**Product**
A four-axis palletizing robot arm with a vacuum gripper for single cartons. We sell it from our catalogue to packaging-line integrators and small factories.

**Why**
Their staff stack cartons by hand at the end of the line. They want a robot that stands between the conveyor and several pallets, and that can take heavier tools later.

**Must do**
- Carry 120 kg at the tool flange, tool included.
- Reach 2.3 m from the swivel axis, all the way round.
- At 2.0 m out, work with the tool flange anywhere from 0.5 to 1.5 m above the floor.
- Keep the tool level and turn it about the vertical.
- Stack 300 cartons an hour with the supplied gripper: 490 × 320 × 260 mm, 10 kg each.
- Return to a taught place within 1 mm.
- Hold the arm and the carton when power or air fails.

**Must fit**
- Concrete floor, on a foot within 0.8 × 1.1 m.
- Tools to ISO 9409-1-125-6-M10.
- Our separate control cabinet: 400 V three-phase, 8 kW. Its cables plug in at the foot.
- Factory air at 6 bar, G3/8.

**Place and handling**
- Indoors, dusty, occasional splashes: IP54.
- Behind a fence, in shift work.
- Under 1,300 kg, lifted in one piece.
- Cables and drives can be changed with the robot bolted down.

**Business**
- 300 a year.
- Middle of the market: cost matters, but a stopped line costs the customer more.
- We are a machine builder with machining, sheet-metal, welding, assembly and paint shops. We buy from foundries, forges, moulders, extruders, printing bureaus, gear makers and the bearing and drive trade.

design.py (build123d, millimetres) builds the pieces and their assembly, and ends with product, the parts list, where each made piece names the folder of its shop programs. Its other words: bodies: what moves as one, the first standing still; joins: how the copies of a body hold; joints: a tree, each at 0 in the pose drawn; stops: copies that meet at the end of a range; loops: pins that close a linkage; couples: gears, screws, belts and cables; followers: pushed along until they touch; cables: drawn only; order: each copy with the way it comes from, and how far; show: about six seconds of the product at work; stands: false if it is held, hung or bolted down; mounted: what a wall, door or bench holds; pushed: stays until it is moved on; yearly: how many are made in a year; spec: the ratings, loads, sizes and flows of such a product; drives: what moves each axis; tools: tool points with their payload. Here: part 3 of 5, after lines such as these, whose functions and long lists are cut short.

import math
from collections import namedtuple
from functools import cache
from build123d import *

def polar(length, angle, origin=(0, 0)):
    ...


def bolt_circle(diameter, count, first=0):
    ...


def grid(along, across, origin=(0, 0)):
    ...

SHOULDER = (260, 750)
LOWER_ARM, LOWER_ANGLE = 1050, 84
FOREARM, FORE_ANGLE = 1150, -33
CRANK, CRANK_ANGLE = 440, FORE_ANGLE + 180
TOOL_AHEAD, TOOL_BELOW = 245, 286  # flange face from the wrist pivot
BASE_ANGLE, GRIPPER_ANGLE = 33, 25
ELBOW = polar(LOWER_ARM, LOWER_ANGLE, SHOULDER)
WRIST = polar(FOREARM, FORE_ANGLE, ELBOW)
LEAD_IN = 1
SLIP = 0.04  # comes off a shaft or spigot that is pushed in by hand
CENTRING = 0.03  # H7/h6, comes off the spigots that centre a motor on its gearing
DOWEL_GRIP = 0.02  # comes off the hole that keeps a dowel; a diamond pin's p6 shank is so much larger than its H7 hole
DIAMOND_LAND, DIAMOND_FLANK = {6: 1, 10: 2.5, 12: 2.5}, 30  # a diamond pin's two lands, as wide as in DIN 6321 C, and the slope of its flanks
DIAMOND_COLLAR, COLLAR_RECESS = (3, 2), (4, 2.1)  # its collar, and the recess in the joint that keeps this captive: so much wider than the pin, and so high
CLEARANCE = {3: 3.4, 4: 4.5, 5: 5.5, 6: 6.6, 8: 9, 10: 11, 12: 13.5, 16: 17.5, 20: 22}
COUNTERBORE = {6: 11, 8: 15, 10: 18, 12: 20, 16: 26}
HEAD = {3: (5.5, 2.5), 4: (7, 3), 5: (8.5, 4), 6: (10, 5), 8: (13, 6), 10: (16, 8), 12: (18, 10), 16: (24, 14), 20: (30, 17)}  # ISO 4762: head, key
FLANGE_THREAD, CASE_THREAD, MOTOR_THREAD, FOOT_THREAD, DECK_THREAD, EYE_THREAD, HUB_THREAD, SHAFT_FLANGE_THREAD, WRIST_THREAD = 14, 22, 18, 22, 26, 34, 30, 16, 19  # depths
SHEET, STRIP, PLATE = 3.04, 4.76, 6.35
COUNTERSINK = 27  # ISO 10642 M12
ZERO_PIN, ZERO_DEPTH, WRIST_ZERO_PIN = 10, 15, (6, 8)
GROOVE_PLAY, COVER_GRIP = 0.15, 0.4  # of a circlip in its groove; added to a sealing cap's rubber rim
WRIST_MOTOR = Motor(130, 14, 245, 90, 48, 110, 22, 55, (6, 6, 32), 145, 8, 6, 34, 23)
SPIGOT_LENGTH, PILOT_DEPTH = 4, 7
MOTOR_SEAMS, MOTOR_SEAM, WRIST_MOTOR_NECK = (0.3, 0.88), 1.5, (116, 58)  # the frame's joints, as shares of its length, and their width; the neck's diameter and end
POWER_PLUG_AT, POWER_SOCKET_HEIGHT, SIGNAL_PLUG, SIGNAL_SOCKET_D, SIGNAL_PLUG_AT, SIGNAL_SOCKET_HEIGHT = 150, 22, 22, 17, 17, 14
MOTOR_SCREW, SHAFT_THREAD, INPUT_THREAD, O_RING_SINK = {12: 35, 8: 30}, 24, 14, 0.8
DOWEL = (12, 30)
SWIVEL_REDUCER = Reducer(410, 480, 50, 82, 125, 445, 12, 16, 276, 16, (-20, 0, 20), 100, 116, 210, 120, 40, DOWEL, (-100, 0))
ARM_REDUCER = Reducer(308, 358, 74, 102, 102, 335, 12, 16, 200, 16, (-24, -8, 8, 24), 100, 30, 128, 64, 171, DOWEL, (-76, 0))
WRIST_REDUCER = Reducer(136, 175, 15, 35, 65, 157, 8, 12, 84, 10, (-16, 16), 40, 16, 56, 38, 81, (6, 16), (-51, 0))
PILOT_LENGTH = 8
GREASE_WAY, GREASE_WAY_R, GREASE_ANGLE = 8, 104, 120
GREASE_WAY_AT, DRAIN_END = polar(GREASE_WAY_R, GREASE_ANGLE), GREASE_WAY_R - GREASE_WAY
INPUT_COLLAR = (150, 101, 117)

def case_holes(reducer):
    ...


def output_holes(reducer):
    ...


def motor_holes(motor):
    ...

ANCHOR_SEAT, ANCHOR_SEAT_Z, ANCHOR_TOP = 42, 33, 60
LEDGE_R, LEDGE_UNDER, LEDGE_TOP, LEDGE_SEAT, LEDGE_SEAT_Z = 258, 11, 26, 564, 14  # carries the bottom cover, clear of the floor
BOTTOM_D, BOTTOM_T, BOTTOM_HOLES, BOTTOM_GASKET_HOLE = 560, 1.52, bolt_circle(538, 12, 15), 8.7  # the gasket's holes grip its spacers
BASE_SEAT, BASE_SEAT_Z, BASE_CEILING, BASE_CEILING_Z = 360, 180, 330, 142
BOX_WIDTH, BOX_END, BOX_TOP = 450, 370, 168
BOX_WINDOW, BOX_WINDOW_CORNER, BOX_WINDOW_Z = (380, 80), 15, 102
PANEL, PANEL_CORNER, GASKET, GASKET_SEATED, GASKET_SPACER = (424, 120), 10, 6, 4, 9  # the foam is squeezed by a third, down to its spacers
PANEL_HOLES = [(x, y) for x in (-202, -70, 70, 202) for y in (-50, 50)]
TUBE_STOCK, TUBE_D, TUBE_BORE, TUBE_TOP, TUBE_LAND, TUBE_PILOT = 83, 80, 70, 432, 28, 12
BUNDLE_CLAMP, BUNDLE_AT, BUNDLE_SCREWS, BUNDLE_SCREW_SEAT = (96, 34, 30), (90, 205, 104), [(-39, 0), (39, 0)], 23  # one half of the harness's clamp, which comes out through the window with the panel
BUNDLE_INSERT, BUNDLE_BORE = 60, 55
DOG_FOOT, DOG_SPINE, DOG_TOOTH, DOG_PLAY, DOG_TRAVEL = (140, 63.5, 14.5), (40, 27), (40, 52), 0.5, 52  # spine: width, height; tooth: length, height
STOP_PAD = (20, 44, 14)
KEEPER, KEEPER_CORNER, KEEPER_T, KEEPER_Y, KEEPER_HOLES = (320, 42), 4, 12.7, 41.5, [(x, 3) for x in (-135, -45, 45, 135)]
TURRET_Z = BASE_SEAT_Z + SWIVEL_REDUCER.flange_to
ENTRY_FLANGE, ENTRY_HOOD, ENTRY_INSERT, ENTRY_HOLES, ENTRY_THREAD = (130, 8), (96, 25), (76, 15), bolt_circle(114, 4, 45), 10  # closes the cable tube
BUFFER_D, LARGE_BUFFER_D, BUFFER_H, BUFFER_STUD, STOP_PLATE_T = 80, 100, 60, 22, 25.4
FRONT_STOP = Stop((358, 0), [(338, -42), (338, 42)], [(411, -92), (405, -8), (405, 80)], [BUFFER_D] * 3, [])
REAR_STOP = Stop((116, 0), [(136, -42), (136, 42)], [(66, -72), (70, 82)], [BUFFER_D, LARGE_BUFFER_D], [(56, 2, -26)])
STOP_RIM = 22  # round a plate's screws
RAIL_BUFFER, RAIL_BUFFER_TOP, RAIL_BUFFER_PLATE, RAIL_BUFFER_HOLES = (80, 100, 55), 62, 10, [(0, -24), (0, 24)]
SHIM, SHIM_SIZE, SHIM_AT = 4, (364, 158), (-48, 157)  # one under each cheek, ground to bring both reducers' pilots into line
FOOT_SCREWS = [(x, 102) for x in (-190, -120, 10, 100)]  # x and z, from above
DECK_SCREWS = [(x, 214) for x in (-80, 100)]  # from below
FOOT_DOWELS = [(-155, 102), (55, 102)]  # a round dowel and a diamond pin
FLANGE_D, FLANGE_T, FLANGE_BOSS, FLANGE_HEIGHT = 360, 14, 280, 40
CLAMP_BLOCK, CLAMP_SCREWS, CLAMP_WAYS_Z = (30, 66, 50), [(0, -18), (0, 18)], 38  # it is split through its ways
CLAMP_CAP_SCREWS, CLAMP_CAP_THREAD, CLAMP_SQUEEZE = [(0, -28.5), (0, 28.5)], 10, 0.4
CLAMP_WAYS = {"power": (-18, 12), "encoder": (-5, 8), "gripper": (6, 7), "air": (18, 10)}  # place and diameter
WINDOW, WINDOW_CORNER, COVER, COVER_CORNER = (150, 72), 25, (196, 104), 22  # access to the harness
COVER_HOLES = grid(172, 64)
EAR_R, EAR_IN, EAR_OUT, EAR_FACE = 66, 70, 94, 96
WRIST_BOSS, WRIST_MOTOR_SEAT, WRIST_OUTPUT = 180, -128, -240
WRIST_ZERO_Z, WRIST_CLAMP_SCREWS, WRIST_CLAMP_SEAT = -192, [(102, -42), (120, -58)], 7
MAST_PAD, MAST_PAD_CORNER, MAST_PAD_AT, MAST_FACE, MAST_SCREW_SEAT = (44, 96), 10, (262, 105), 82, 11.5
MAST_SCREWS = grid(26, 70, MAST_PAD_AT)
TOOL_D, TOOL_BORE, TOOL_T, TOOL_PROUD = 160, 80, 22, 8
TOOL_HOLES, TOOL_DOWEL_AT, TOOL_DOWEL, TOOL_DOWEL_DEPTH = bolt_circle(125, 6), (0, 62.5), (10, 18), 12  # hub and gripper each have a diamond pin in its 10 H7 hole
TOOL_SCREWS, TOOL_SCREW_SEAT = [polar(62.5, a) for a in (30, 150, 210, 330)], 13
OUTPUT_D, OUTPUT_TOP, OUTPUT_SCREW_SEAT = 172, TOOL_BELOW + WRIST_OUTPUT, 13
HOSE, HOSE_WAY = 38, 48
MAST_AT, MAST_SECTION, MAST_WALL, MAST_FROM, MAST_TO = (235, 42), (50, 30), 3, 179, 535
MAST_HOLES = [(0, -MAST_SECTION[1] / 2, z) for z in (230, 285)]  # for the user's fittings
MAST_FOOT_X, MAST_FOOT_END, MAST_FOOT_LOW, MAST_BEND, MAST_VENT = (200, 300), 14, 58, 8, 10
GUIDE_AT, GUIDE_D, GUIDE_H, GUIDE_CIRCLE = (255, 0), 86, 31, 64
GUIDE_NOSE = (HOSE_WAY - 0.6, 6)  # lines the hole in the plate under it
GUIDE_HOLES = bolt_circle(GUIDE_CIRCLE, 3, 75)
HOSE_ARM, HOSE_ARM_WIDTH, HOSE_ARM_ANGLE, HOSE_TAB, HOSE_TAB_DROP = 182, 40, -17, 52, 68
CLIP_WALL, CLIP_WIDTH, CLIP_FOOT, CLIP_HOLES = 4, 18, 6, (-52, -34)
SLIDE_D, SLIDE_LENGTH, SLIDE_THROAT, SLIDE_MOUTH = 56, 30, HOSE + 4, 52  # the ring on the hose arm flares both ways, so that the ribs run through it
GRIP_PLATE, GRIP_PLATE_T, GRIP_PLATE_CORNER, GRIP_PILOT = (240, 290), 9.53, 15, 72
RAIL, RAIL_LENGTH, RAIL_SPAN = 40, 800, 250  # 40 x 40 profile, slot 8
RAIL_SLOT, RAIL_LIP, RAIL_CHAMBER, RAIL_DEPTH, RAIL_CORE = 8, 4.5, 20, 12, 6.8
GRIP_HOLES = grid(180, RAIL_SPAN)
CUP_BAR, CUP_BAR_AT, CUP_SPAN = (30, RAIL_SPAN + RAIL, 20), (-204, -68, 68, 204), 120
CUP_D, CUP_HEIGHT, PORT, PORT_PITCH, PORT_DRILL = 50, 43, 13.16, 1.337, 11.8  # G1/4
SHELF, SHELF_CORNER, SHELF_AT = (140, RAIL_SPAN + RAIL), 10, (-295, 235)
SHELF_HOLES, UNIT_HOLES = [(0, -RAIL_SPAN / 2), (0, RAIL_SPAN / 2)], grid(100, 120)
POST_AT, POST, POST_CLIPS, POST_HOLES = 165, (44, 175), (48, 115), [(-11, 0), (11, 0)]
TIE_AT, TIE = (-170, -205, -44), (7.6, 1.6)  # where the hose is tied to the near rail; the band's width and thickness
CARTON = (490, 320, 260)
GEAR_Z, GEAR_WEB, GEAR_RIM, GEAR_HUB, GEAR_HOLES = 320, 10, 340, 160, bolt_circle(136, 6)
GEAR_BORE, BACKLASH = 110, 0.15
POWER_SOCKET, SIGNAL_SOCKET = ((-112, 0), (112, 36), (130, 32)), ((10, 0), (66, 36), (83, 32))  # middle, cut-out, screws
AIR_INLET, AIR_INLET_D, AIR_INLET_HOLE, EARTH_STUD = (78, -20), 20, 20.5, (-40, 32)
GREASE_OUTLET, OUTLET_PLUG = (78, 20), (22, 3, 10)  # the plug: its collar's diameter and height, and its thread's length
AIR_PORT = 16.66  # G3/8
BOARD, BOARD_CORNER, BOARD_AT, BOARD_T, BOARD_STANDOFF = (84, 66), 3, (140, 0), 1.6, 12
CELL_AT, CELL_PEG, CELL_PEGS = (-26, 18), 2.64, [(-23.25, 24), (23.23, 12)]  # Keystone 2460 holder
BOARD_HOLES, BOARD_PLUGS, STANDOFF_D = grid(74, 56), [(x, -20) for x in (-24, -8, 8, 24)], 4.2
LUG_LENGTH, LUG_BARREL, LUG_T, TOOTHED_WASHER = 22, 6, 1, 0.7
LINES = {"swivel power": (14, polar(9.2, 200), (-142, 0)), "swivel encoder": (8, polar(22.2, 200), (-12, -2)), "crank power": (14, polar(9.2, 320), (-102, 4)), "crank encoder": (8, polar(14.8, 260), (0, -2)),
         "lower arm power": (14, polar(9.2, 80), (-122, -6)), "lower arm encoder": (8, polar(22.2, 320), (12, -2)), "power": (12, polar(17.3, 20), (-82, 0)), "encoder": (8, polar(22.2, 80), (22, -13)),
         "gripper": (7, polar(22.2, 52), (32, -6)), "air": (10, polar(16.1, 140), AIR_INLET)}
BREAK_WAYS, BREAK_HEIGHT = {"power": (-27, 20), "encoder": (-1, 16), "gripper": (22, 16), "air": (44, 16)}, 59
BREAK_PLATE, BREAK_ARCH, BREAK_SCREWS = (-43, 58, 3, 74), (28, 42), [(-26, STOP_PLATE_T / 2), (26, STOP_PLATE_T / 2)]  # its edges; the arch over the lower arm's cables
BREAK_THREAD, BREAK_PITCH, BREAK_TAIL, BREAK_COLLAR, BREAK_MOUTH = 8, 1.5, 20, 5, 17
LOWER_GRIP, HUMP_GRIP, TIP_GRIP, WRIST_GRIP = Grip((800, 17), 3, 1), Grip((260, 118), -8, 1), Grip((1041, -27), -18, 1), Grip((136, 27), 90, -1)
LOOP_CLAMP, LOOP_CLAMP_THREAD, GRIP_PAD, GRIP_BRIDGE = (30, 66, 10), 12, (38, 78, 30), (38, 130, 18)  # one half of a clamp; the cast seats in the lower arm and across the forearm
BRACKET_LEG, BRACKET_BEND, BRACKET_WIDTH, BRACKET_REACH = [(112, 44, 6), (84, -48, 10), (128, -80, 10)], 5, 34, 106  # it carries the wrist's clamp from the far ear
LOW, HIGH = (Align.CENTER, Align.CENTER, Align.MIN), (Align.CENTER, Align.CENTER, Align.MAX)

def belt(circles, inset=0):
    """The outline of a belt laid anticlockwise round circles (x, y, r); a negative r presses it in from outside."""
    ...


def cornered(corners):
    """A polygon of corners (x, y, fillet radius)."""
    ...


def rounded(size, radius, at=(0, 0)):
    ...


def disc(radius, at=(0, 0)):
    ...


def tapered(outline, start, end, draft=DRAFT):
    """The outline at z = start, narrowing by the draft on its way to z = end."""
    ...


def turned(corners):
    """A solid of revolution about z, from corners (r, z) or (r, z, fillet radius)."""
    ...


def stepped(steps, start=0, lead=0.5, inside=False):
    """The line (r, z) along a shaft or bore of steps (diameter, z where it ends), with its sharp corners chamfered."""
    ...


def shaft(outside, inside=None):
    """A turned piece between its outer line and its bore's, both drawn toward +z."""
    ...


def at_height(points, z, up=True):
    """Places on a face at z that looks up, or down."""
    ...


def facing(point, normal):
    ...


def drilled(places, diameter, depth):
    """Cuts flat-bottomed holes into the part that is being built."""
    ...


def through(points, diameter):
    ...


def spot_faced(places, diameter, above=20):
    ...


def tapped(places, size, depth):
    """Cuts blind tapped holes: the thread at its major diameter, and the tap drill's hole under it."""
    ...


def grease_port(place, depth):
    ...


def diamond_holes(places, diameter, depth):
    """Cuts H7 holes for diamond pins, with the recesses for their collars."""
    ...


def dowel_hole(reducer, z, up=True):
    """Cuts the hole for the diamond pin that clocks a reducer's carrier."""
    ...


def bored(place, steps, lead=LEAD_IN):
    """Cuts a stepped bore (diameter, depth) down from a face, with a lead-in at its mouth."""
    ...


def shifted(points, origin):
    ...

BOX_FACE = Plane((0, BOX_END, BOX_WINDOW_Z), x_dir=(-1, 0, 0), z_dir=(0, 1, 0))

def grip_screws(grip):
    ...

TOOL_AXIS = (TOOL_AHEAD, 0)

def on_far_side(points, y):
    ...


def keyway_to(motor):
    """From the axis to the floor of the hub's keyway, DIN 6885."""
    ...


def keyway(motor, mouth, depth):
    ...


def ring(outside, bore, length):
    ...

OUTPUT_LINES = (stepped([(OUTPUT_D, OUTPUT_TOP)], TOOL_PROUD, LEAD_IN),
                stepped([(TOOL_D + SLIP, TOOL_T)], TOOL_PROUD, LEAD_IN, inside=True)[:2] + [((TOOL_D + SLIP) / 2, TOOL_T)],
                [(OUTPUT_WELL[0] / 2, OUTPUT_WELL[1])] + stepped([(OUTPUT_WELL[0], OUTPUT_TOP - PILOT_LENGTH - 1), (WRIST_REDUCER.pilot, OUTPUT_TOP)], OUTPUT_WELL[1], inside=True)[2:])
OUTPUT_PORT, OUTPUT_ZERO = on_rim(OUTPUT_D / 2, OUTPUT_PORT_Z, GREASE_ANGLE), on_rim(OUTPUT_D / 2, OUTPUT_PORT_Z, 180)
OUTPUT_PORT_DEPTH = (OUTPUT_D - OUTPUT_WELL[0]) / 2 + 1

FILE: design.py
def make_output_hub():
    outside, seat, well = OUTPUT_LINES
    with BuildPart() as hub:
        add(shaft(outside))
        add([shaft(seat), shaft(well)], mode=Mode.SUBTRACT)
        through(output_holes(WRIST_REDUCER), CLEARANCE[10])
        drilled(at_height(output_holes(WRIST_REDUCER), TOOL_T, up=False), COUNTERBORE[10], OUTPUT_TOP - OUTPUT_SCREW_SEAT - TOOL_T)
        through(TOOL_SCREWS, 12)
        diamond_holes(at_height([TOOL_DOWEL_AT], TOOL_T, up=False), TOOL_DOWEL[0], TOOL_DOWEL_DEPTH)
        dowel_hole(WRIST_REDUCER, OUTPUT_TOP)
        grease_port(OUTPUT_PORT, OUTPUT_PORT_DEPTH)
        drilled([OUTPUT_ZERO], *WRIST_ZERO_PIN)
    return hub.part


TOOL_LINES = (stepped([(TOOL_D, TOOL_T)], 0, LEAD_IN), stepped([(TOOL_BORE, TOOL_T)], 0, LEAD_IN, inside=True))


def make_tool_flange():
    with BuildPart() as flange:
        add(shaft(*TOOL_LINES))
        through(TOOL_SCREWS, CLEARANCE[12])
        drilled(at_height(TOOL_SCREWS, 0, up=False), COUNTERBORE[12], TOOL_SCREW_SEAT)
        through(TOOL_HOLES, 10)
        through([TOOL_DOWEL_AT], TOOL_DOWEL[0])
    return flange.part


GUIDE_LINES = (stepped([(GUIDE_NOSE[0], 0)], -GUIDE_NOSE[1])[:2] + [(GUIDE_NOSE[0] / 2, 0)] + stepped([(GUIDE_D, GUIDE_H)], 0, 4), stepped([(HOSE + 1, GUIDE_H)], -GUIDE_NOSE[1], 2, inside=True))


def make_hose_guide():
    with BuildPart() as guide:
        add(shaft(*GUIDE_LINES))
        through(GUIDE_HOLES, CLEARANCE[6])
    return guide.part


# ---------------------------------------------------------------- sheet and sections
def flat_piece(outline, thickness, *holes):
    """A plate with sets of holes (points, diameter)."""
    with BuildPart() as plate:
        extrude(outline, amount=thickness, dir=(0, 0, 1))
        for points, diameter in holes:
            through(points, diameter)
    return plate.part


def make_stop_dog():
    with BuildPart() as dog:
        Box(*DOG_FOOT, align=LOW)
        Box(DOG_FOOT[0], *DOG_SPINE, align=LOW)
        Box(DOG_TOOTH[0], DOG_SPINE[0], DOG_TOOTH[1], align=LOW)
    return dog.part


def make_dog_keeper():
    with BuildPart() as keeper:
        add(flat_piece(rounded(KEEPER, KEEPER_CORNER), KEEPER_T))
        with Locations(*at_height(KEEPER_HOLES, KEEPER_T)):
            CounterSinkHole(CLEARANCE[12] / 2, COUNTERSINK / 2, counter_sink_angle=90)
    return keeper.part


def stop_plate_outline(stop):
    corners = [(*stop.buffers[0], stop.sizes[0] / 2), *stop.notches, (*stop.buffers[-1], stop.sizes[-1] / 2), *[(*at, STOP_RIM) for at in stop.screws[::-1]]]
    return belt(corners if stop == FRONT_STOP else corners[::-1])


def stop_plate(stop):
    return flat_piece(stop_plate_outline(stop), STOP_PLATE_T, (stop.screws, CLEARANCE[16]), (stop.buffers, 16))


def make_front_stop_plate():
    return stop_plate(FRONT_STOP)


BREAK_FACE = Location(Plane((REAR_STOP.screws[0][0] + STOP_RIM, 0, 0), x_dir=(0, 1, 0), z_dir=(1, 0, 0)))  # the rear stop plate's front edge


def make_rear_stop_plate():
    with BuildPart() as plate:
        add(stop_plate(REAR_STOP))
        tapped([BREAK_FACE * Pos(*at) for at in BREAK_SCREWS], 6, FLANGE_THREAD)
    return plate.part


def break_plate_outline():
    (left, right, low, high), (width, height) = BREAK_PLATE, BREAK_ARCH
    arch = [(-width / 2, low, 0), (-width / 2, height, 6), (width / 2, height, 6), (width / 2, low, 0)]
    return cornered([(left, low, 4), *arch, (right, low, 4), (right, high, 8), (left, high, 8)])


def make_break_plate():
    return flat_piece(break_plate_outline(), STRIP, (BREAK_SCREWS, CLEARANCE[6]), *[([(x, BREAK_HEIGHT)], d) for x, d in BREAK_WAYS.values()])


SHIM_HOLES = (FOOT_SCREWS + DECK_SCREWS, CLEARANCE[16]), (FOOT_DOWELS, DOWEL[0] + 1)


def make_cheek_shim():
    return flat_piece(rounded(SHIM_SIZE, 8, SHIM_AT), SHIM, *SHIM_HOLES)


def socket_holes(socket):
    return grid(*socket[2], socket[0])


def panel_outline():
    with BuildSketch() as outline:
        RectangleRounded(*PANEL, PANEL_CORNER)
        for at, size, _ in (POWER_SOCKET, SIGNAL_SOCKET):
            add(rounded(size, 3, at), mode=Mode.SUBTRACT)
    return outline.sketch


def make_connector_panel():
    return flat_piece(panel_outline(), STRIP, (PANEL_HOLES, CLEARANCE[6]), (socket_holes(POWER_SOCKET) + socket_holes(SIGNAL_SOCKET), 4), ([AIR_INLET, GREASE_OUTLET], AIR_INLET_HOLE),
                      ([EARTH_STUD], 6), (shifted(BOARD_HOLES, BOARD_AT), STANDOFF_D))


def make_panel_gasket():
    with BuildSketch() as outline:
        RectangleRounded(*PANEL, PANEL_CORNER)
        RectangleRounded(*BOX_WINDOW, BOX_WINDOW_CORNER, mode=Mode.SUBTRACT)
    return flat_piece(outline.sketch, GASKET, (PANEL_HOLES, GASKET_SPACER))


def make_bottom_cover():
    return flat_piece(disc(BOTTOM_D / 2), BOTTOM_T, (BOTTOM_HOLES, CLEARANCE[6]))


def make_bottom_gasket():
    return flat_piece(disc(BOTTOM_D / 2), GASKET, ([(0, 0)], 2 * LEDGE_R), (BOTTOM_HOLES, BOTTOM_GASKET_HOLE))


def clamp_shelf_outline():
    """Its origin lies under the harness's clamp; its end toward +y is welded to the panel."""
    half, start, end = BUNDLE_CLAMP[0] / 2, -BUNDLE_CLAMP[2] / 2, BOX_END + GASKET_SEATED - BUNDLE_AT[1]
    return cornered([(-half, start, 4), (half, start, 4), (half, end, 0), (-half, end, 0)])


def make_clamp_shelf():
    return flat_piece(clamp_shelf_outline(), STRIP, (BUNDLE_SCREWS, 6))


def make_battery_board():
    return flat_piece(rounded(BOARD, BOARD_CORNER), BOARD_T, (BOARD_HOLES, 3.2), (CELL_PEGS, CELL_PEG))


def make_access_cover():
    return flat_piece(rounded(COVER, COVER_CORNER), SHEET, (COVER_HOLES + CLAMP_SCREWS, CLEARANCE[6]))


def bend_section(thickness, radius, flat, drop):
    """A leg that runs along +x to the origin with its underside on y = 0, and turns down."""
    out = radius + thickness
    return cornered([(-flat, 0, 0), (radius, 0, radius), (radius, -drop, 0), (out, -drop, 0), (out, thickness, out), (-flat, thickness, 0)])


MAST_BEND_Y, MAST_FOOT_Z = MAST_FACE - PLATE - MAST_BEND, MAST_FROM - PLATE


def make_mast_foot():
    with BuildPart() as foot:
        with BuildSketch(Plane.YZ.offset(MAST_FOOT_X[0])):
            with Locations((MAST_BEND_Y, MAST_FOOT_Z)):
                add(bend_section(PLATE, MAST_BEND, MAST_BEND_Y - MAST_FOOT_END, MAST_FOOT_Z - MAST_FOOT_LOW))
        extrude(amount=MAST_FOOT_X[1] - MAST_FOOT_X[0])
        drilled(on_far_side(MAST_SCREWS, MAST_FACE), 6, PLATE)
        through([MAST_AT], MAST_VENT)  # vents the tube
    return foot.part


def make_mast_tube():
    with BuildPart() as tube:
        with BuildSketch():
            RectangleRounded(*MAST_SECTION, 2 * MAST_WALL)
            RectangleRounded(MAST_SECTION[0] - 2 * MAST_WALL, MAST_SECTION[1] - 2 * MAST_WALL, MAST_WALL, mode=Mode.SUBTRACT)
        extrude(amount=MAST_TO - MAST_FROM)
        drilled([facing(at, (0, -1, 0)) for at in MAST_HOLES], CLEARANCE[6], MAST_WALL)
    return tube.part


def mast_head_outline():
    x, y = MAST_AT[0] - GUIDE_AT[0], MAST_AT[1] - GUIDE_AT[1]
    return belt([(0, 0, GUIDE_D / 2 + 2), (x + 28, y + 17, 6), (x - 28, y + 17, 6), (x - 28, y - 17, 6)])


def make_mast_head():
    return flat_piece(mast_head_outline(), PLATE, ([(0, 0)], HOSE_WAY), (GUIDE_HOLES, 6))


TAB_BEND_Y = -HOSE_ARM_WIDTH / 2 - 3
TAB_FACE, TAB_HOLES_Z = TAB_BEND_Y - MAST_BEND - PLATE, -28
TAB_HOLES = [HOSE_ARM - HOSE_TAB / 2 + side * (CLIP_HOLES[1] - CLIP_HOLES[0]) / 2 for side in (-1, 1)]
ARM_HOLES = bolt_circle(GUIDE_CIRCLE, 3, 75 - HOSE_ARM_ANGLE)


def hose_arm_outline():
    with BuildSketch() as outline:
        Circle(GUIDE_D / 2)
        Rectangle(HOSE_ARM, HOSE_ARM_WIDTH, align=(Align.MIN, Align.CENTER))
    return outline.sketch


def make_hose_arm():
    with BuildPart() as arm:
        add(flat_piece(hose_arm_outline(), PLATE, ([(0, 0)], HOSE_WAY), (ARM_HOLES, CLEARANCE[6])))
        with BuildSketch(Plane((HOSE_ARM, TAB_BEND_Y, 0), x_dir=(0, -1, 0), z_dir=(-1, 0, 0))):
            add(bend_section(PLATE, MAST_BEND, 5, HOSE_TAB_DROP - PLATE))
        extrude(amount=HOSE_TAB)
        drilled([facing((x, TAB_FACE, TAB_HOLES_Z), (0, -1, 0)) for x in TAB_HOLES], 5, PLATE)
    return arm.part


BRACKET_BEND_X = WRIST_GRIP.at[0] + LOOP_CLAMP[2] - BRACKET_BEND
BRACKET_EDGES = [WRIST_GRIP.at[1] + side * BRACKET_WIDTH / 2 for side in (-1, 1)]
BRACKET_SCREWS = [Pos(0, 0, EAR_IN) * place for place in grip_screws(WRIST_GRIP)]


def bracket_leg(end=BRACKET_BEND_X):
    low, high = BRACKET_EDGES
    return cornered([(end, low, 0), (end, high, 0), *BRACKET_LEG, (BRACKET_BEND_X - 4, low, 4)])


def make_clamp_bracket():
    """It lies in the wrist's side view, with z = 0 on the far ear; its bent leg crosses the fork's gap."""
    with BuildPart() as bracket:
        add(flat_piece(bracket_leg(), STRIP, (WRIST_CLAMP_SCREWS, 6)))
        with BuildSketch(Plane((BRACKET_BEND_X, BRACKET_EDGES[0], STRIP), x_dir=(1, 0, 0), z_dir=(0, 1, 0))):
            add(bend_section(STRIP, BRACKET_BEND, 2, BRACKET_REACH - STRIP))
        extrude(amount=BRACKET_WIDTH)
        drilled(BRACKET_SCREWS, 5, STRIP)
    return bracket.part


def make_hose_slide():
    """The hose runs along z; its foot is that of a hose clip."""
    half = SLIDE_LENGTH / 2
    with BuildPart() as slide:
        Cylinder(SLIDE_D / 2, SLIDE_LENGTH)
        with Locations((-SLIDE_THROAT / 4, CLIP_SEAT)):
            Box(8 - CLIP_HOLES[0] - SLIDE_THROAT / 4, CLIP_FOOT, CLIP_WIDTH, align=(Align.MAX, Align.MAX, Align.CENTER))
        with BuildSketch(Plane.XZ):
            with BuildLine():
                ThreePointArc((SLIDE_MOUTH / 2, -half), (SLIDE_THROAT / 2, 0), (SLIDE_MOUTH / 2, half))
                Polyline((SLIDE_MOUTH / 2, half), (0, half), (0, -half), (SLIDE_MOUTH / 2, -half))
            make_face()
        revolve(axis=Axis.Z, mode=Mode.SUBTRACT)
        fillet([face.inner_wires()[0].edge() for face in slide.faces().filter_by(Plane.XY) if face.inner_wires()], 2)
        drilled([facing((x, CLIP_SEAT, 0), (0, 1, 0)) for x in CLIP_HOLES], CLEARANCE[5], CLIP_FOOT)
    return slide.part


def make_gripper_plate():
    with BuildPart() as plate:
        add(flat_piece(rounded(GRIP_PLATE, GRIP_PLATE_CORNER), GRIP_PLATE_T, (TOOL_HOLES, CLEARANCE[10]), (GRIP_HOLES, CLEARANCE[8]), ([(0, 0)], GRIP_PILOT)))
        diamond_holes(at_height([TOOL_DOWEL_AT], GRIP_PLATE_T), TOOL_DOWEL[0], GRIP_PLATE_T)
    return plate.part


def rail_outline():
    """The corners of the profile, anticlockwise; each side has one slot."""
    half, lip = RAIL / 2, RAIL / 2 - RAIL_LIP
    slot = [(RAIL_SLOT / 2, half), (RAIL_SLOT / 2, lip), (RAIL_CHAMBER / 2, lip), (RAIL_CHAMBER / 2, lip - 2), (RAIL_CHAMBER / 2 - RAIL_DEPTH + RAIL_LIP + 2, half - RAIL_DEPTH)]
    side = [(half, half - 2), (half - 2, half)] + slot + [(-x, y) for x, y in slot[::-1]]
    return [p for k in range(4) for p in [[(x, y), (-y, x), (-x, -y), (y, -x)][k] for x, y in side]]


def make_gripper_rail():
    with BuildPart() as rail:
        with BuildSketch(Plane.YZ):
            Polygon(*rail_outline(), align=None)
            Circle(RAIL_CORE / 2, mode=Mode.SUBTRACT)
        extrude(amount=RAIL_LENGTH / 2, both=True)
    return rail.part


CUP_PORTS = [(0, -CUP_SPAN / 2), (0, CUP_SPAN / 2)]


def make_cup_bar():
    with BuildPart() as bar:
        Box(*CUP_BAR, align=LOW)
        through(SHELF_HOLES, CLEARANCE[8])
        through(CUP_PORTS, PORT)
    return bar.part


def make_valve_shelf():
    return flat_piece(rounded(SHELF, SHELF_CORNER), PLATE, (SHELF_HOLES, CLEARANCE[8]), (UNIT_HOLES, 5))


POST_CLIP_HOLES = [(x - sum(CLIP_HOLES) / 2, y + RAIL / 2 + GRIP_PLATE_T) for y in POST_CLIPS for x in CLIP_HOLES]


def post_outline():
    """Its origin lies between the two screws that hold it to the rail."""
    return rounded(POST, 8, (0, POST[1] / 2 - RAIL / 2 + 2))


def make_hose_post():
    return flat_piece(post_outline(), PLATE, (POST_HOLES, CLEARANCE[8]), (POST_CLIP_HOLES, 5))


# ---------------------------------------------------------------- bought: fasteners, bearings and seals
def hexagon(across, start, height, mode=Mode.ADD):
    with BuildPart() as prism:
        with BuildSketch(Plane.XY.offset(start)):
            RegularPolygon(across / 2, 6, major_radius=False)
        extrude(amount=height)
    add(prism.part, mode=mode)


@cache
def make_screw(size, length):
    """ISO 4762 socket cap screw."""
    head, key = HEAD[size]
    with BuildPart() as screw:
        add(turned([(0, -length), (size / 2 - 0.4, -length), (size / 2, 0.4 - length), (size / 2, 0), (head / 2, 0), (head / 2, 0.9 * size), (head / 2 - 0.1 * size, size), (0, size)]))
        hexagon(key, size, -0.55 * size, Mode.SUBTRACT)
    return screw.part


def make_countersunk_screw():
    """ISO 10642 M12 x 30."""
    with BuildPart() as screw:
        add(turned([(0, -30), (5, -30), (6, -29), (6, -7.44), (13.44, 0), (0, 0)]))
        hexagon(8, 0, -4.5, Mode.SUBTRACT)
    return screw.part


def make_dowel(diameter, length):
    return shaft(stepped([(diameter, length)], 0, 1))

def make_diamond_pin(diameter, length):
    """Its shank lies toward -z and is pressed in up to the collar. Its head bears on two lands across x, so it takes up about 0.1 of scatter each way in the holes' distance along x"""
    slope = math.tan(math.radians(DIAMOND_FLANK))
    waist = (DIAMOND_LAND[diameter] + diameter * slope) / 2
    wider, collar = DIAMOND_COLLAR
    head = shank = (length - collar) / 2
    with BuildPart() as pin:
        add(shaft(stepped([(diameter + DOWEL_GRIP, 0), (diameter + wider, collar), (diameter - SLIP, collar + head)], -shank)))
        with BuildSketch(Plane.XY.offset(collar)):
            Circle(diameter)
            Polygon((waist, 0), (0, waist / slope), (-waist, 0), (0, -waist / slope), align=None, mode=Mode.SUBTRACT)
        extrude(amount=head, mode=Mode.SUBTRACT)
    return pin.part


def make_plain_ring(outside, bore, length):
    return turned([(bore / 2, 0), (outside / 2, 0), (outside / 2, length), (bore / 2, length)])


def make_screw_plug():
    """DIN 906 M10 x 1; it seals in its thread, whose taper is left off"""
    with BuildPart() as plug:
        add(shaft(stepped([(10, 0)], -8)))
        hexagon(5, 0, -4, Mode.SUBTRACT)
    return plug.part


def make_outlet_plug():
    """DIN 908 G3/8."""
    collar, height, length = OUTLET_PLUG
    with BuildPart() as plug:
        add(shaft(stepped([(AIR_PORT, 0), (collar, height)], -length)))
        hexagon(8, height, -7, Mode.SUBTRACT)
    return plug.part


def make_nut(size, across, height):
    with BuildPart() as nut:
        hexagon(across, 0, height)
        add(shaft(stepped([(1.16 * across, height)], 0, 0.08 * across)), mode=Mode.INTERSECT)
        through([(0, 0)], size)
    return nut.part


def make_anchor_rod():
    """What is bonded into the floor is left off"""
    return shaft(stepped([(20, ANCHOR_TOP)], 0, 1))


def make_earth_lug():
    with BuildPart() as lug:
        add(tapered(belt([(0, 0, 6), (LUG_LENGTH - 8, 0, LUG_BARREL / 2)]), 0, LUG_T, 0))
        with Locations(Location((LUG_LENGTH, 0, LUG_BARREL / 2 + 0.2), (0, 90, 0))):
            Cylinder(LUG_BARREL / 2, 10, align=HIGH)
        through([(0, 0)], 6.4)
    return lug.part


def make_eye_bolt():
    """Its ring turns on the M20 bolt into the line of the pull; the two are drawn as one"""
    with BuildPart() as bolt:
        add(turned([(0, -30), (9, -30), (10, -29), (10, 0), (20, 0), (20, 8), (12, 17), (0, 17)]))
        with Locations(Location((0, 0, 38), (90, 0, 0))):
            Torus(28.5, 8)
    return bolt.part


def make_buffer(d):
    return turned([(0, -BUFFER_STUD), (8, -BUFFER_STUD), (8, 0), (d / 2, 0), (d / 2, BUFFER_H, 3), (0, BUFFER_H)])


def make_buffer_rail():
    width, length, height = RAIL_BUFFER
    with BuildPart() as rail:
        with BuildSketch(Plane.XZ):
            flank = [(width / 2, 0, 0), (width / 2, RAIL_BUFFER_PLATE, 0), (RAIL_BUFFER_TOP / 2, height, 6)]
            add(cornered(flank + [(-x, z, r) for x, z, r in flank[::-1]]))
        extrude(amount=length / 2, both=True)
        through(RAIL_BUFFER_HOLES, CLEARANCE[8])
        spot_faced(at_height(RAIL_BUFFER_HOLES, RAIL_BUFFER_PLATE), COUNTERBORE[8], height)
    return rail.part


def make_stop_pad():
    with BuildPart() as block:
        Box(*STOP_PAD, align=LOW)
    return block.part


def raceway(b, z):
    """The radius of a cup's raceway, which opens by 14 degrees."""
    return (b.bore + b.od) / 4 + 0.3 * b.roller + z * math.tan(math.radians(14))


def make_bearing_cup(b):
    return turned([(raceway(b, 0), 0), (b.od / 2, 0, 1), (b.od / 2, b.cup), (raceway(b, b.cup), b.cup)])


def make_bearing_cone(b):
    """The inner ring with its rollers; its back lies at z = width."""
    low, high, rib = 0.16 * b.width, 0.8 * b.width, 0.25 * b.roller
    track = lambda z: raceway(b, z) - 0.8 * b.roller
    with BuildPart() as cone:
        add(turned([(b.bore / 2, 0), (track(low) + rib, 0), (track(low) + rib, low), (track(low), low), (track(high), high), (track(high) + rib, high), (track(high) + rib, b.width), (b.bore / 2, b.width, 1)]))
        middle, radius = 0.46 * b.width, 0.42 * b.roller
        with PolarLocations(raceway(b, middle) - (radius + 0.03) / math.cos(math.radians(14)), b.rollers):
            with Locations(Location((0, 0, middle), (0, 14, 0))):
                Cylinder(radius, 0.52 * b.width)
    return cone.part


def make_circlip(outside, bore, thickness):
    with BuildPart() as clip:
        with BuildSketch(Plane.XY.offset(-thickness / 2)):
            Circle(outside / 2)
            Circle(bore / 2, mode=Mode.SUBTRACT)
            Rectangle(outside, outside / 6, align=(Align.MIN, Align.CENTER), mode=Mode.SUBTRACT)
        extrude(amount=thickness)
    return clip.part


def make_eye_circlip(b):
    return make_circlip(b.groove, b.cup_abutment, b.clip)


def make_lip_seal(bore, outside, width):
    """DIN 3760 type A; its air side lies on z = 0 and its open side toward +z."""
    r, h = bore / 2, (outside - bore) / 2
    case = [(0.93, 0), (1, 0.1), (1, 0.9), (0.93, 1), (0.76, 1), (0.72, 0.95), (0.72, 0.28)]
    lip = [(0.3, 0.28), (0.3, 0.76), (0.36, 0.8), (0.3, 0.95), (0.23, 0.95), (0, 0.72), (0.205, 0.28), (0.22, 0)]
    return turned([(r + a * h, b * width) for a, b in case] + [(r + a * width, b * width) for a, b in lip])


def make_end_cover(outside, width):
    """A rubber-covered sealing cap; its closed face lies on z = 0."""
    r = (outside + COVER_GRIP) / 2
    return turned([(0, 0), (r, 0, 0.8), (r, width), (r - 1.2, width), (r - 1.2, 1.2), (0, 1.2)])


def ball_race(bore, outside, width, inner):
    """One ring of a ball bearing; the inner one carries the balls."""
    middle, ball = (bore + outside) / 4, min(0.15 * (outside - bore), 0.36 * width)
    edge = middle + (-0.6 if inner else 0.6) * ball
    with BuildPart() as race:
        add(make_plain_ring(2 * edge, bore, width) if inner else make_plain_ring(outside, 2 * edge, width))
        with Locations((0, 0, width / 2)):
            Torus(middle, ball + 0.03 if not inner else ball, mode=Mode.ADD if inner else Mode.SUBTRACT)
    return race.part


def spherical_race(bore, outside, width, inner):
    """One ring of a spherical roller bearing; the inner one carries two rows of rollers. Their crowning, the cage and the seals are left off"""
    sphere, roller, length, tilt, rollers = 0.455 * outside, (outside - bore) / 4, 0.3 * width, 9, 19
    orbit = math.sqrt(sphere ** 2 - (length / 2) ** 2) - roller / 2 - 0.03
    with BuildPart() as race:
        add(ring(2 * orbit - roller, bore, width) if inner else ring(outside, 2 * sphere - 3, width))
        with Locations((0, 0, width / 2)):
            if inner:
                with PolarLocations(0, rollers), Locations(*[Rot(0, row * tilt, 0) * Pos(orbit, 0) for row in (-1, 1)]):
                    Cylinder(roller / 2, length)
            else:
                Sphere(sphere, mode=Mode.SUBTRACT)
    return race.part


# ---------------------------------------------------------------- bought: servo motors and reducers
def make_o_ring(radius):
    with BuildPart() as o_ring:
        Torus(radius, 1)
    return o_ring.part


def o_ring_groove(radius, z):
    with Locations((0, 0, z - 1.55)):
        add(make_plain_ring(2 * radius + 2.7, 2 * radius - 2.7, 3.1), mode=Mode.SUBTRACT)


def motor_seal_r(m):
    return m.spigot / 2 + 4.5


def motor_inside(m):
    """Diameter, start and end of what a motor's frame holds."""
    race = 2.1 * m.shaft
    return {"front bearing": (race, 4, 4 + m.shaft / 2), "stator": (0.79 * m.side, 0.12 * m.length, 0.66 * m.length), "rear bearing": (race, 0.68 * m.length, 0.68 * m.length + m.shaft / 2),
            "brake": (0.62 * m.side, 0.78 * m.length, 0.96 * m.length), "encoder": (0.6 * m.cap, m.length, m.length + 30)}


def make_motor_frame(m):
    notch = m.circle * math.sqrt(2) / 4 - HEAD[m.screw][0] / 2 - 3
    half, corner = m.side / 2, [(m.side / 2, notch, 6), (notch, notch, 8), (notch, m.side / 2, 6)]
    with BuildPart() as frame:
        add(tapered(rounded((m.side, m.side), 10), 0, m.flange, 0))
        Cylinder((m.spigot - CENTRING) / 2, SPIGOT_LENGTH, align=HIGH)
        with BuildSketch() as section:
            add(cornered([(*[(x, y), (-y, x), (-x, -y), (y, -x)][k], r) for k in range(4) for x, y, r in corner]))
        extrude(amount=m.length)
        with BuildSketch(*[Plane.XY.offset(share * m.length) for share in MOTOR_SEAMS]):
            Circle(m.side)
            offset(section.sketch, -MOTOR_SEAM, mode=Mode.SUBTRACT)
        extrude(amount=MOTOR_SEAM, mode=Mode.SUBTRACT)
        if m == WRIST_MOTOR:
            with Locations((0, 0, m.flange)):
                add(make_plain_ring(2 * m.side, WRIST_MOTOR_NECK[0], WRIST_MOTOR_NECK[1] - m.flange), mode=Mode.SUBTRACT)
        with BuildPart(mode=Mode.PRIVATE) as rib:
            with BuildSketch(Plane.XZ):
                Polygon((m.cap / 2 + 1, 0), (0.435 * m.side, 0), (0.435 * m.side, 6), (m.cap / 2 + 1, 0.45 * m.cap_length), align=None)
            extrude(amount=2.5, both=True)
        with Locations((0, 0, m.length)), PolarLocations(0, 16, 11.25):
            add(rib.part)
        with Locations(facing((0, -half, POWER_PLUG_AT), (0, -1, 0))):
            Box(m.plug + 8, m.plug + 8, 8, align=LOW)
            Cylinder(m.socket / 2, POWER_SOCKET_HEIGHT, align=LOW)
        through(motor_holes(m), CLEARANCE[m.screw])
        through([(0, 0)], m.shaft + 1)
        for name, (d, start, end) in motor_inside(m).items():
            if name != "encoder":
                drilled([Pos(0, 0, end)], d, end - start)
        o_ring_groove(motor_seal_r(m), 0)
    return frame.part


def make_motor_cap(m):
    with BuildPart() as cap:
        add(turned([(m.cap / 2 - 4, 0), (m.cap / 2, 0), (m.cap / 2, m.cap_length, 12), (0, m.cap_length), (0, m.cap_length - 4), (m.cap / 2 - 4, m.cap_length - 4, 8)]))
        with Locations(facing((0, 2 - m.cap / 2, m.cap_length - SIGNAL_PLUG_AT), (0, -1, 0))):
            Cylinder(SIGNAL_SOCKET_D / 2, SIGNAL_SOCKET_HEIGHT + 2, align=LOW)
    return cap.part


def make_motor_stator(m):
    d, start, end = motor_inside(m)["stator"]
    bore, head = 0.23 * m.side, 0.08 * m.length
    return turned([(bore + 4, start + 1, 4), (d / 2 - 6, start + 1, 4), (d / 2 - 6, start + head), (d / 2, start + head), (d / 2, end - head), (d / 2 - 6, end - head), (d / 2 - 6, end - 1, 4),
                   (bore + 4, end - 1, 4), (bore + 4, end - head), (bore, end - head), (bore, start + head), (bore + 4, start + head)])


def make_motor_rotor(m):
    _, start, end = motor_inside(m)["stator"]
    head = 0.08 * m.length
    with BuildPart() as rotor:
        add(shaft(stepped([(m.shaft - SLIP, start + head), (0.46 * m.side - 1.5, end - head), (m.shaft - SLIP, m.length - 2), (12, m.length + 24)], -m.shaft_length)))
        with Locations((0, 0, 8 - m.shaft_length)):
            Box(keyway_to(m) - 0.3, m.key[0] - SLIP, m.key[2], align=(Align.MIN, Align.CENTER, Align.MIN))
        drilled(at_height([(0, 0)], -m.shaft_length, up=False), m.end_screw, SHAFT_THREAD)
    return rotor.part


def make_motor_unit(m, name):
    """Bearings, brake and encoder: rings round the shaft."""
    d, start, end = motor_inside(m)[name]
    with BuildPart() as unit:
        with Locations((0, 0, start)):
            add(make_plain_ring(d, 12.1 if name == "encoder" else m.shaft + 0.04, end - start))
        with Locations((0, 0, start + 0.3 * (end - start))):
            add(make_plain_ring(d + 1, d - 3, 1.5), mode=Mode.SUBTRACT)
    return unit.part


def socket_mouth(m):
    return Location((0.9 * m.plug, 0, 0.8 * m.plug), (0, 90, 0))


def make_motor_socket(m):
    """The motor's angled receptacle, which can be turned; it sits on z = 0 and opens toward +x."""
    with BuildPart() as socket:
        add(turned([(m.socket / 2, -12), (m.plug / 2 + 2, -12), (m.plug / 2 + 2, 8), (m.plug / 2, 10), (m.plug / 2, 1.4 * m.plug, 12), (0, 1.4 * m.plug), (0, 0), (m.socket / 2, 0)]))
        with Locations(socket_mouth(m)):
            Cylinder(m.socket / 2, 0.9 * m.plug, align=HIGH)
    return socket.part


def make_power_plug(m):
    """A straight, keyed round plug, slim enough to pass the swivel's tube and the cheeks; its cable leaves toward +z."""
    return shaft(stepped([(m.socket + 6, 8), (m.socket - 2, 0.7 * m.plug), (0.55 * m.plug, m.plug)], -10, 1), [(m.socket / 2, -10), (m.socket / 2, 0), (0, 0), (0, m.plug)])


SIGNAL_PLUG_LENGTH = 42


def make_signal_plug():
    return shaft(stepped([(SIGNAL_PLUG, 12), (SIGNAL_PLUG - 4, 32), (14, SIGNAL_PLUG_LENGTH)], -8, 1), [(SIGNAL_SOCKET_D / 2, -8), (SIGNAL_SOCKET_D / 2, 0), (0, 0), (0, SIGNAL_PLUG_LENGTH)])


def reducer_inside(r):
    """The diameters and heights that a reducer's parts share."""
    return namedtuple("Inside", "race journal output pins seal bearings discs planets")(
        round(0.94 * r.body), round(0.79 * r.body), round(0.86 * r.body), round(0.88 * r.body), (0.09 * r.length, 0.18 * r.length),
        (0.2 * r.length, 0.77 * r.length), (0.4 * r.length, 0.58 * r.length), (0.12 * r.length, 0.25 * r.length))


def crank_places(r):
    return bolt_circle(r.crank_circle, 3)


def case_seal_r(r):
    return r.body / 2 + 3.5


def output_seal_r(r):
    return r.pilot / 2 + 6


BOLT_SEAL_R = ARM_REDUCER.out_circle / 2 + ARM_REDUCER.out_screw  # a second O-ring, outside the grease way and the screws that come from the grease room


def make_reducer_case(r):
    i, start = reducer_inside(r), 0.08 * r.length
    with BuildPart() as case:
        spigot = r.body - SLIP  # h7, in an H7 pilot
        steps = [(spigot, r.flange_from), (r.flange, r.flange_to), (spigot, r.length)]
        add(shaft(stepped([s for k, s in enumerate(steps) if k < 2 or r.flange_to < r.length], start, LEAD_IN), stepped([(i.race, 0.38 * r.length), (i.pins, i.bearings[1]), (i.race, r.length)], start, 0)))
        through(case_holes(r), CLEARANCE[r.case_screw])
        o_ring_groove(case_seal_r(r), r.flange_to)
    return case.part


def carrier_screw_seat(r):
    return r.length - r.out_screw - 3


def make_reducer_carrier(r):
    i, top = reducer_inside(r), r.length - 2
    with BuildPart() as carrier:
        add(shaft(stepped([(r.pilot - SLIP, 0), (i.output, i.seal[1] + 1), (i.journal, top)], -PILOT_LENGTH)))
        drilled([Pos(0, 0, i.bearings[1] - 1)], r.body, i.bearings[1] - i.discs[0])
        with Locations(*output_holes(r)):
            Cylinder(0.8 * r.out_screw, top, align=LOW)
        drilled([Pos(0, 0, top)], r.centre_hole, top - i.planets[1] - 1)
        drilled([Pos(0, 0, top)], r.sun + 4, top - (2 if r != SWIVEL_REDUCER else 10))
        if r == SWIVEL_REDUCER:
            through([(0, 0)], TUBE_D + 8)
            drilled([Pos(0, 0, INPUT_COLLAR[2] + 0.05)], INPUT_COLLAR[0] + 0.1, INPUT_COLLAR[2] - INPUT_COLLAR[1] + 0.1)
        drilled(at_height(crank_places(r), i.planets[1] + 1), r.crank_circle - r.sun + 2, i.planets[1] - i.planets[0] + 2)
        drilled(at_height(crank_places(r), top - 3), 0.08 * r.body, top - 3 - i.planets[1])
        if r == ARM_REDUCER:
            through(output_holes(r), CLEARANCE[r.out_screw])
            spot_faced(at_height(output_holes(r), carrier_screw_seat(r)), COUNTERBORE[r.out_screw])
        else:
            drilled(at_height(output_holes(r), 0, up=False), r.out_screw, 2 * r.out_screw)
        if r == WRIST_REDUCER:
            through([(0, 0)], GREASE_WAY)
        else:
            drilled(at_height([GREASE_WAY_AT], 0, up=False), GREASE_WAY, i.planets[0])
            o_ring_groove(BOLT_SEAL_R, 0)
        drilled(at_height([r.dowel_at], 0, up=False), r.dowel[0], r.dowel[1] / 2 + 2)
        o_ring_groove(output_seal_r(r), 0)
    return carrier.part


def make_reducer_seal(r):
    """Its lip is drawn free."""
    i = reducer_inside(r)
    return make_lip_seal(i.output - 0.14 * (i.race - i.output), i.race, i.seal[1] - i.seal[0])


def make_reducer_bearing(r, inner):
    i = reducer_inside(r)
    return ball_race(i.journal, i.race, 0.18 * r.length, inner)


def make_reducer_disc(r):
    """A cycloid disc, with its lobes and its wobble left off"""
    i = reducer_inside(r)
    return flat_piece(disc(i.pins / 2 - 0.3), 0.17 * r.length, ([(0, 0)], r.centre_hole), (output_holes(r), 1.6 * r.out_screw + 3), (crank_places(r), 0.12 * r.body))


def make_reducer_crankshaft(r):
    """A crankshaft with its planet wheel, whose teeth are left off"""
    i = reducer_inside(r)
    return shaft(stepped([(r.crank_circle - r.sun - 0.6, i.planets[1]), (0.08 * r.body, i.discs[0]), (0.12 * r.body, 0.75 * r.length), (0.08 * r.body, r.length - 6)], i.planets[0], 0))


ARM_MOTOR_Z, WRIST_MOTOR_Z = ARM_REDUCER.length + FLANGE_HEIGHT, WRIST_MOTOR_SEAT - WRIST_OUTPUT  # from the reducers' output faces


def input_gear_end(r):
    return reducer_inside(r).planets[0] + 1


def make_input_gear(r, m, flange, sleeve):
    """The sun wheel that comes with a reducer; it is keyed and screwed to the motor's shaft."""
    i, end = reducer_inside(r), flange - m.shaft_length
    with BuildPart() as gear:
        add(shaft(stepped([(r.sun, i.planets[1]), (r.sun - 2, end - 7), (sleeve, flange - 8)], input_gear_end(r))))
        bored(Pos(0, 0, flange - 8), [(m.shaft, m.shaft_length - 8)])
        keyway(m, flange - 8, m.shaft_length - 8)
        through([(0, 0)], CLEARANCE[m.end_screw])
    return gear.part


def make_swivel_input():
    """The swivel reducer's hollow input shaft, with the flange for the centre gear."""
    r, i, seat = SWIVEL_REDUCER, reducer_inside(SWIVEL_REDUCER), GEAR_Z - BASE_SEAT_Z
    with BuildPart() as tube:
        add(shaft(stepped([(r.sun, i.planets[1] + 2), (r.centre_hole - 0.1, INPUT_COLLAR[1]), INPUT_COLLAR[::2], (r.centre_hole - 0.1, r.length - 1), (GEAR_HUB, seat), (GEAR_BORE - SLIP, seat + 8)], i.planets[0]), stepped([(TUBE_D + 12, seat + 8)], i.planets[0], 0)))
        drilled(at_height(GEAR_HOLES, seat), 8, INPUT_THREAD)
    return tube.part


# ---------------------------------------------------------------- bought: harness and vacuum parts
SOCKET_FLANGE, SOCKET_BACK = 5, 26


def make_panel_socket(socket):
    """A bulkhead housing with its keyed insert; z = 0 on the panel."""
    _, (length, width), screws = socket
    with BuildPart() as housing:
        add(tapered(rounded((screws[0] + 12, screws[1] + 12), 5), 0, SOCKET_FLANGE, 0))
        add(tapered(rounded((length + 4, width + 6), 5), 0, 28, 0))
        add(tapered(rounded((length - 4, width - 4), 3), 0, -SOCKET_BACK, 0))
        add(tapered(rounded((length - 6, width - 6), 3), 28, 14, 0), mode=Mode.SUBTRACT)
        with Locations((0, 0, 14)), GridLocations(9, 12, int(length // 9) - 1, 2):
            Cylinder(1.25, 10, align=LOW)
        through(grid(*screws), CLEARANCE[4])
    return housing.part


def make_air_inlet():
    with BuildPart() as union:
        add(shaft(stepped([(AIR_INLET_D, 0)], -22), stepped([(10, 0)], -22, 0)))
        hexagon(24, 0, 16)
        through([(0, 0)], 10)
        drilled([Pos(0, 0, 16)], AIR_PORT, 12)
    return union.part


def make_entry_frame():
    (flange, flange_t), (hood, height), (insert, insert_t) = ENTRY_FLANGE, ENTRY_HOOD, ENTRY_INSERT
    with BuildPart() as frame:
        add(shaft(stepped([(flange, flange_t), (hood, height)], 0, LEAD_IN), stepped([(TUBE_D + 6, height - insert_t - 2), (TUBE_BORE, height - insert_t), (insert, height)], lead=0)))
        through(ENTRY_HOLES, CLEARANCE[5])
    return frame.part


def make_cable_insert(diameter):
    """It is slit to each way, and grips each line; the swivel's twist stays between two of these, and off the plugs."""
    return flat_piece(disc(diameter / 2), ENTRY_INSERT[1], *[([at], d) for d, at, _ in LINES.values()])


def make_bundle_clamp():
    """One half, above y = 0; the bundle runs along z."""
    with BuildPart() as half:
        Box(*BUNDLE_CLAMP, align=(Align.CENTER, Align.MIN, Align.CENTER))
        Cylinder(BUNDLE_INSERT / 2 - CLAMP_SQUEEZE, ENTRY_INSERT[1], mode=Mode.SUBTRACT)
        through([(0, 0)], BUNDLE_BORE)
        drilled(on_far_side(BUNDLE_SCREWS, BUNDLE_CLAMP[1]), CLEARANCE[6], BUNDLE_CLAMP[1])
        drilled(on_far_side(BUNDLE_SCREWS, BUNDLE_CLAMP[1]), COUNTERBORE[6], BUNDLE_SCREW_SEAT)
    return half.part


def make_break_socket(screw, mouth):
    """It is screwed into the break plate, whose face is z = 0; its plug goes on toward +z, and its cable leaves through the gland behind."""
    with BuildPart() as socket:
        add(shaft(stepped([(screw - 4, -BREAK_THREAD), (screw, 0)], -BREAK_TAIL)[:-2] + [(screw / 2, 0), (mouth / 2, 0)] + stepped([(mouth, BREAK_MOUTH)])[2:]))
        hexagon(mouth + 2, 0, BREAK_COLLAR)
    return socket.part


def make_air_union():
    with BuildPart() as union:
        add(shaft(stepped([(BREAK_WAYS["air"][1], BREAK_MOUTH)], -BREAK_TAIL)))
        hexagon(BREAK_WAYS["air"][1] + 1, 0, BREAK_COLLAR)
        through([(0, 0)], LINES["air"][0])
    return union.part


def make_loop_clamp():
    """One of two like halves; the lines run along x, side by side."""
    length, _, height = LOOP_CLAMP
    with BuildPart() as half:
        Box(*LOOP_CLAMP, align=LOW)
        fillet(half.edges().filter_by(Axis.Z), 4)
        for y, diameter in CLAMP_WAYS.values():
            drilled([facing((length, y, height), (1, 0, 0))], diameter - CLAMP_SQUEEZE, 2 * length)
        through(CLAMP_CAP_SCREWS, CLEARANCE[5])
    return half.part


def harness_clamp_half(keep):
    with BuildPart() as clamp:
        Box(*CLAMP_BLOCK, align=LOW)
        fillet(clamp.edges().filter_by(Axis.Z), 4)
        for y, diameter in CLAMP_WAYS.values():
            drilled([facing((CLAMP_BLOCK[0], y, CLAMP_WAYS_Z), (1, 0, 0))], diameter - CLAMP_SQUEEZE, 2 * CLAMP_BLOCK[0])
        drilled(at_height(CLAMP_SCREWS, 0, up=False), 6, 16)
        drilled(at_height(CLAMP_CAP_SCREWS, CLAMP_WAYS_Z), 4, CLAMP_CAP_THREAD)
        spot_faced(at_height(CLAMP_CAP_SCREWS, CLAMP_WAYS_Z), CLEARANCE[4])
        split(bisect_by=Plane.XY.offset(CLAMP_WAYS_Z), keep=keep)
    return clamp.part


CLIP_SEAT = HOSE / 2 + CLIP_WALL


def make_hose_clip():
    """The hose runs along z; the foot's seat is the plane y = CLIP_SEAT."""
    with BuildPart() as clip:
        with BuildSketch():
            Circle(CLIP_SEAT)
            with Locations((0, CLIP_SEAT)):
                Rectangle(8 - CLIP_HOLES[0], CLIP_FOOT, align=(Align.MAX, Align.MAX))
            Rectangle(CLIP_SEAT + 20, 12, align=(Align.MIN, Align.CENTER))
            Circle(HOSE / 2 + 0.25, mode=Mode.SUBTRACT)
        extrude(amount=CLIP_WIDTH / 2, both=True)
        drilled([facing((x, CLIP_SEAT, 0), (0, 1, 0)) for x in CLIP_HOLES], CLEARANCE[5], CLIP_FOOT)
    return clip.part


def make_cable_tie():
    x, y, z = TIE_AT
    corners = grid(RAIL - 2, RAIL - 2, (-RAIL_SPAN / 2, -GRIP_PLATE_T - RAIL / 2))[1:]
    loop = [(y, z, HOSE / 2 + 2), *[(*at, 1) for at in corners]]
    with BuildPart() as tie:
        with BuildSketch(Plane.YZ.offset(x)):
            add(belt(loop, -TIE[1]))
            add(belt(loop), mode=Mode.SUBTRACT)
        extrude(amount=TIE[0] / 2, both=True)
    return tie.part


def make_slot_nut():
    """z = 0 on the rail's face."""
    side = [(3.9, -1.5), (3.9, -RAIL_LIP), (6.8, -RAIL_LIP), (6.8, -7.5), (4.6, -10.8)]
    with BuildPart() as nut:
        with BuildSketch(Plane.YZ):
            Polygon(*[(-y, z) for y, z in side], *side[::-1], align=None)
        extrude(amount=10, both=True)
        drilled([Pos(0, 0, -RAIL_LIP + 3)], 8, 12)
    return nut.part


def make_cup_fitting():
    with BuildPart() as fitting:
        add(shaft(stepped([(11, -6), (PORT, 9.5)], -14)))
        hexagon(17, 0, -6)
        through([(0, 0)], 6)
    return fitting.part


def make_suction_cup():
    outside = [(8.3, -6), (8.3, -14), (23, -22), (23, -24), (14.3, -32), (CUP_D / 2, -CUP_HEIGHT)]
    return turned(outside + [(r - 2.8, z) for r, z in outside[::-1]])


ELBOW_PORT, VACUUM_TUBE, DRAIN_TUBE = (24, 17), 6, 10  # reach and height of a push-in elbow's mouth; the tubes that go in


def make_push_in_elbow(tube):
    with BuildPart() as elbow:
        add(shaft(stepped([(PORT, 0), (tube + 7, ELBOW_PORT[1] + tube / 2 + 4)], -9)))
        hexagon(tube + 8, 0, 6)
        with Locations(Location((0, 0, ELBOW_PORT[1]), (0, 90, 0))):
            Cylinder(tube / 2 + 3, ELBOW_PORT[0], align=LOW)
            Cylinder(tube / 2, ELBOW_PORT[0], align=LOW, mode=Mode.SUBTRACT)
        spot_faced([Pos(0, 0, -9)], tube - 1, ELBOW_PORT[1] + 9)
    return elbow.part


UNIT_FOOT = 5
MANIFOLD_X, MANIFOLD_PORTS, MANIFOLD_Z = -52, [-42, -30, -18, -6, 6, 18, 30, 42], 17


def make_ejector():
    """Compact ejector with its non-return valve, filter, silencer and vacuum switch, on an eight-way manifold."""
    with BuildPart() as unit:
        add(tapered(rounded((116, 136), 8), 0, UNIT_FOOT, 0))
        add(tapered(rounded((32, 100), 3, (MANIFOLD_X + 16, 0)), 0, 30, 0))
        add(tapered(rounded((78, 34), 4, (16, 10)), 0, 50, 0))
        add(tapered(rounded((30, 30), 3, (25, -28)), 0, 42, 0))
        with Locations((-36, 25, 30)):
            Cylinder(13, 42, align=LOW)
        drilled([facing((MANIFOLD_X, y, MANIFOLD_Z), (-1, 0, 0)) for y in MANIFOLD_PORTS], 6, 12)
        through(UNIT_HOLES, CLEARANCE[5])
    return unit.part


EJECTOR_VALVES = [(16, 2), (16, 18)]  # suction, normally open; blow-off, normally shut


def make_ejector_valve():
    return tapered(rounded((74, 15), 3), 50, 78, 0)


JUNCTION, GLAND_AT = (170, 102, 85), (-128, 22, 30)


def make_junction_box():
    with BuildPart() as box:
        add(tapered(rounded(JUNCTION[:2], 12), 0, JUNCTION[2], 0))
        fillet(box.edges().group_by(Axis.Z)[-1], 6)
        add(tapered(rounded((JUNCTION[0] + 3, JUNCTION[1] + 3), 13), JUNCTION[2] - 18, JUNCTION[2] - 14, 0))
        add(tapered(rounded((116, 136), 8), 0, UNIT_FOOT, 0))
        through(UNIT_HOLES, CLEARANCE[5])
    return box.part


def make_hose_gland():
    """An angled conduit fitting on the junction box's end; the hose enters it from -y."""
    x, y, z = GLAND_AT
    with BuildPart() as gland:
        with Locations(facing((-JUNCTION[0] / 2, y, z - 6), (-1, 0, 0))):
            Cylinder(17, -x - JUNCTION[0] / 2, align=LOW)
        with Locations(facing((x, y + 24, z), (0, -1, 0))):
            add(turned([(0, 0), (24, 0, 14), (24, 62), (HOSE / 2 + 0.25, 62), (HOSE / 2 + 0.25, 44), (0, 44)]))
    return gland.part


def make_carton():
    with BuildPart() as carton:
        Box(*CARTON, align=HIGH)
        chamfer(carton.edges(), 2)
    return carton.part


# ---------------------------------------------------------------- where the pieces go, and in what order
PLACES, BODIES, JOINS = {}, {"base": []}, []
UP, DOWN, NEAR, FAR = (0, 0, 1), (0, 0, -1), (0, -1, 0), (0, 1, 0)
FLIP = Rot(180, 0, 0)
IN_RECESS = Pos(0, 0, -COLLAR_RECESS[1])


def side(pivot, angle=0, y=0):
    """The frame of a link: x along it, z toward the near side."""
    return Location(Plane((pivot[0], y, pivot[1]), x_dir=(polar(1, angle)[0], 0, polar(1, angle)[1]), z_dir=NEAR))


def lift(z):
    return Pos(0, 0, z)


def point(frame, at=(0, 0, 0)):
    return [round(v, 3) for v in (frame * Pos(*at)).position]


def way(frame, along=UP):
    return [round(v, 6) for v in (frame * Pos(*along)).position - frame.position]


def fit(piece, body, *places):
    """Gives copies of a piece their places on a body, and returns their names."""
    names = [f"{piece}-{len(PLACES.setdefault(piece, [])) + k + 1}" for k in range(len(places))]
    PLACES[piece] += places
    BODIES.setdefault(body, []).extend(names)
    return names


def joined(copies, host, how="press"):
    JOINS.extend([copy, host, how] for copy in copies)
    return copies


def put(copies, direction=UP, travel=0):
    return {"put": copies, "from": direction, "travel": travel} if travel else {"put": copies}


def group(name, steps, direction, travel):
    return [{"group": name, "steps": steps}, put([f"@{name}"], direction, travel)]


def screws(size, length, body, face, points=((0, 0),)):
    """The step that drives cap screws, whose heads bear on a face."""
    return put(fit(f"Screw M{size}x{length}", body, *[face * Pos(*at) for at in points]), way(face), length + 2)


BASE_FRAME, TURRET_FRAME, CHEEK_FRAME = Rot(0, 0, BASE_ANGLE), lift(TURRET_Z), side(SHOULDER)
LOWER_FRAME, CRANK_FRAME, FORE_FRAME = side(SHOULDER, LOWER_ANGLE), side(SHOULDER, CRANK_ANGLE), side(ELBOW, FORE_ANGLE)
WRIST_FRAME = Pos(WRIST[0], 0, WRIST[1])
GRIP_FRAME = WRIST_FRAME * Pos(*TOOL_AXIS, -TOOL_BELOW) * Rot(0, 0, GRIPPER_ANGLE)
TOOL_PIN_FRAME = GRIP_FRAME * Pos(*TOOL_DOWEL_AT) * Rot(0, 0, 90)
PANEL_FRAME = BASE_FRAME * BOX_FACE.location * lift(GASKET_SEATED + STRIP)
BOARD_FRAME = PANEL_FRAME * Pos(*BOARD_AT) * FLIP * lift(BOARD_STANDOFF)
PANEL_LUG = PANEL_FRAME * Pos(*EARTH_STUD, -STRIP) * Rot(0, 180, 0)
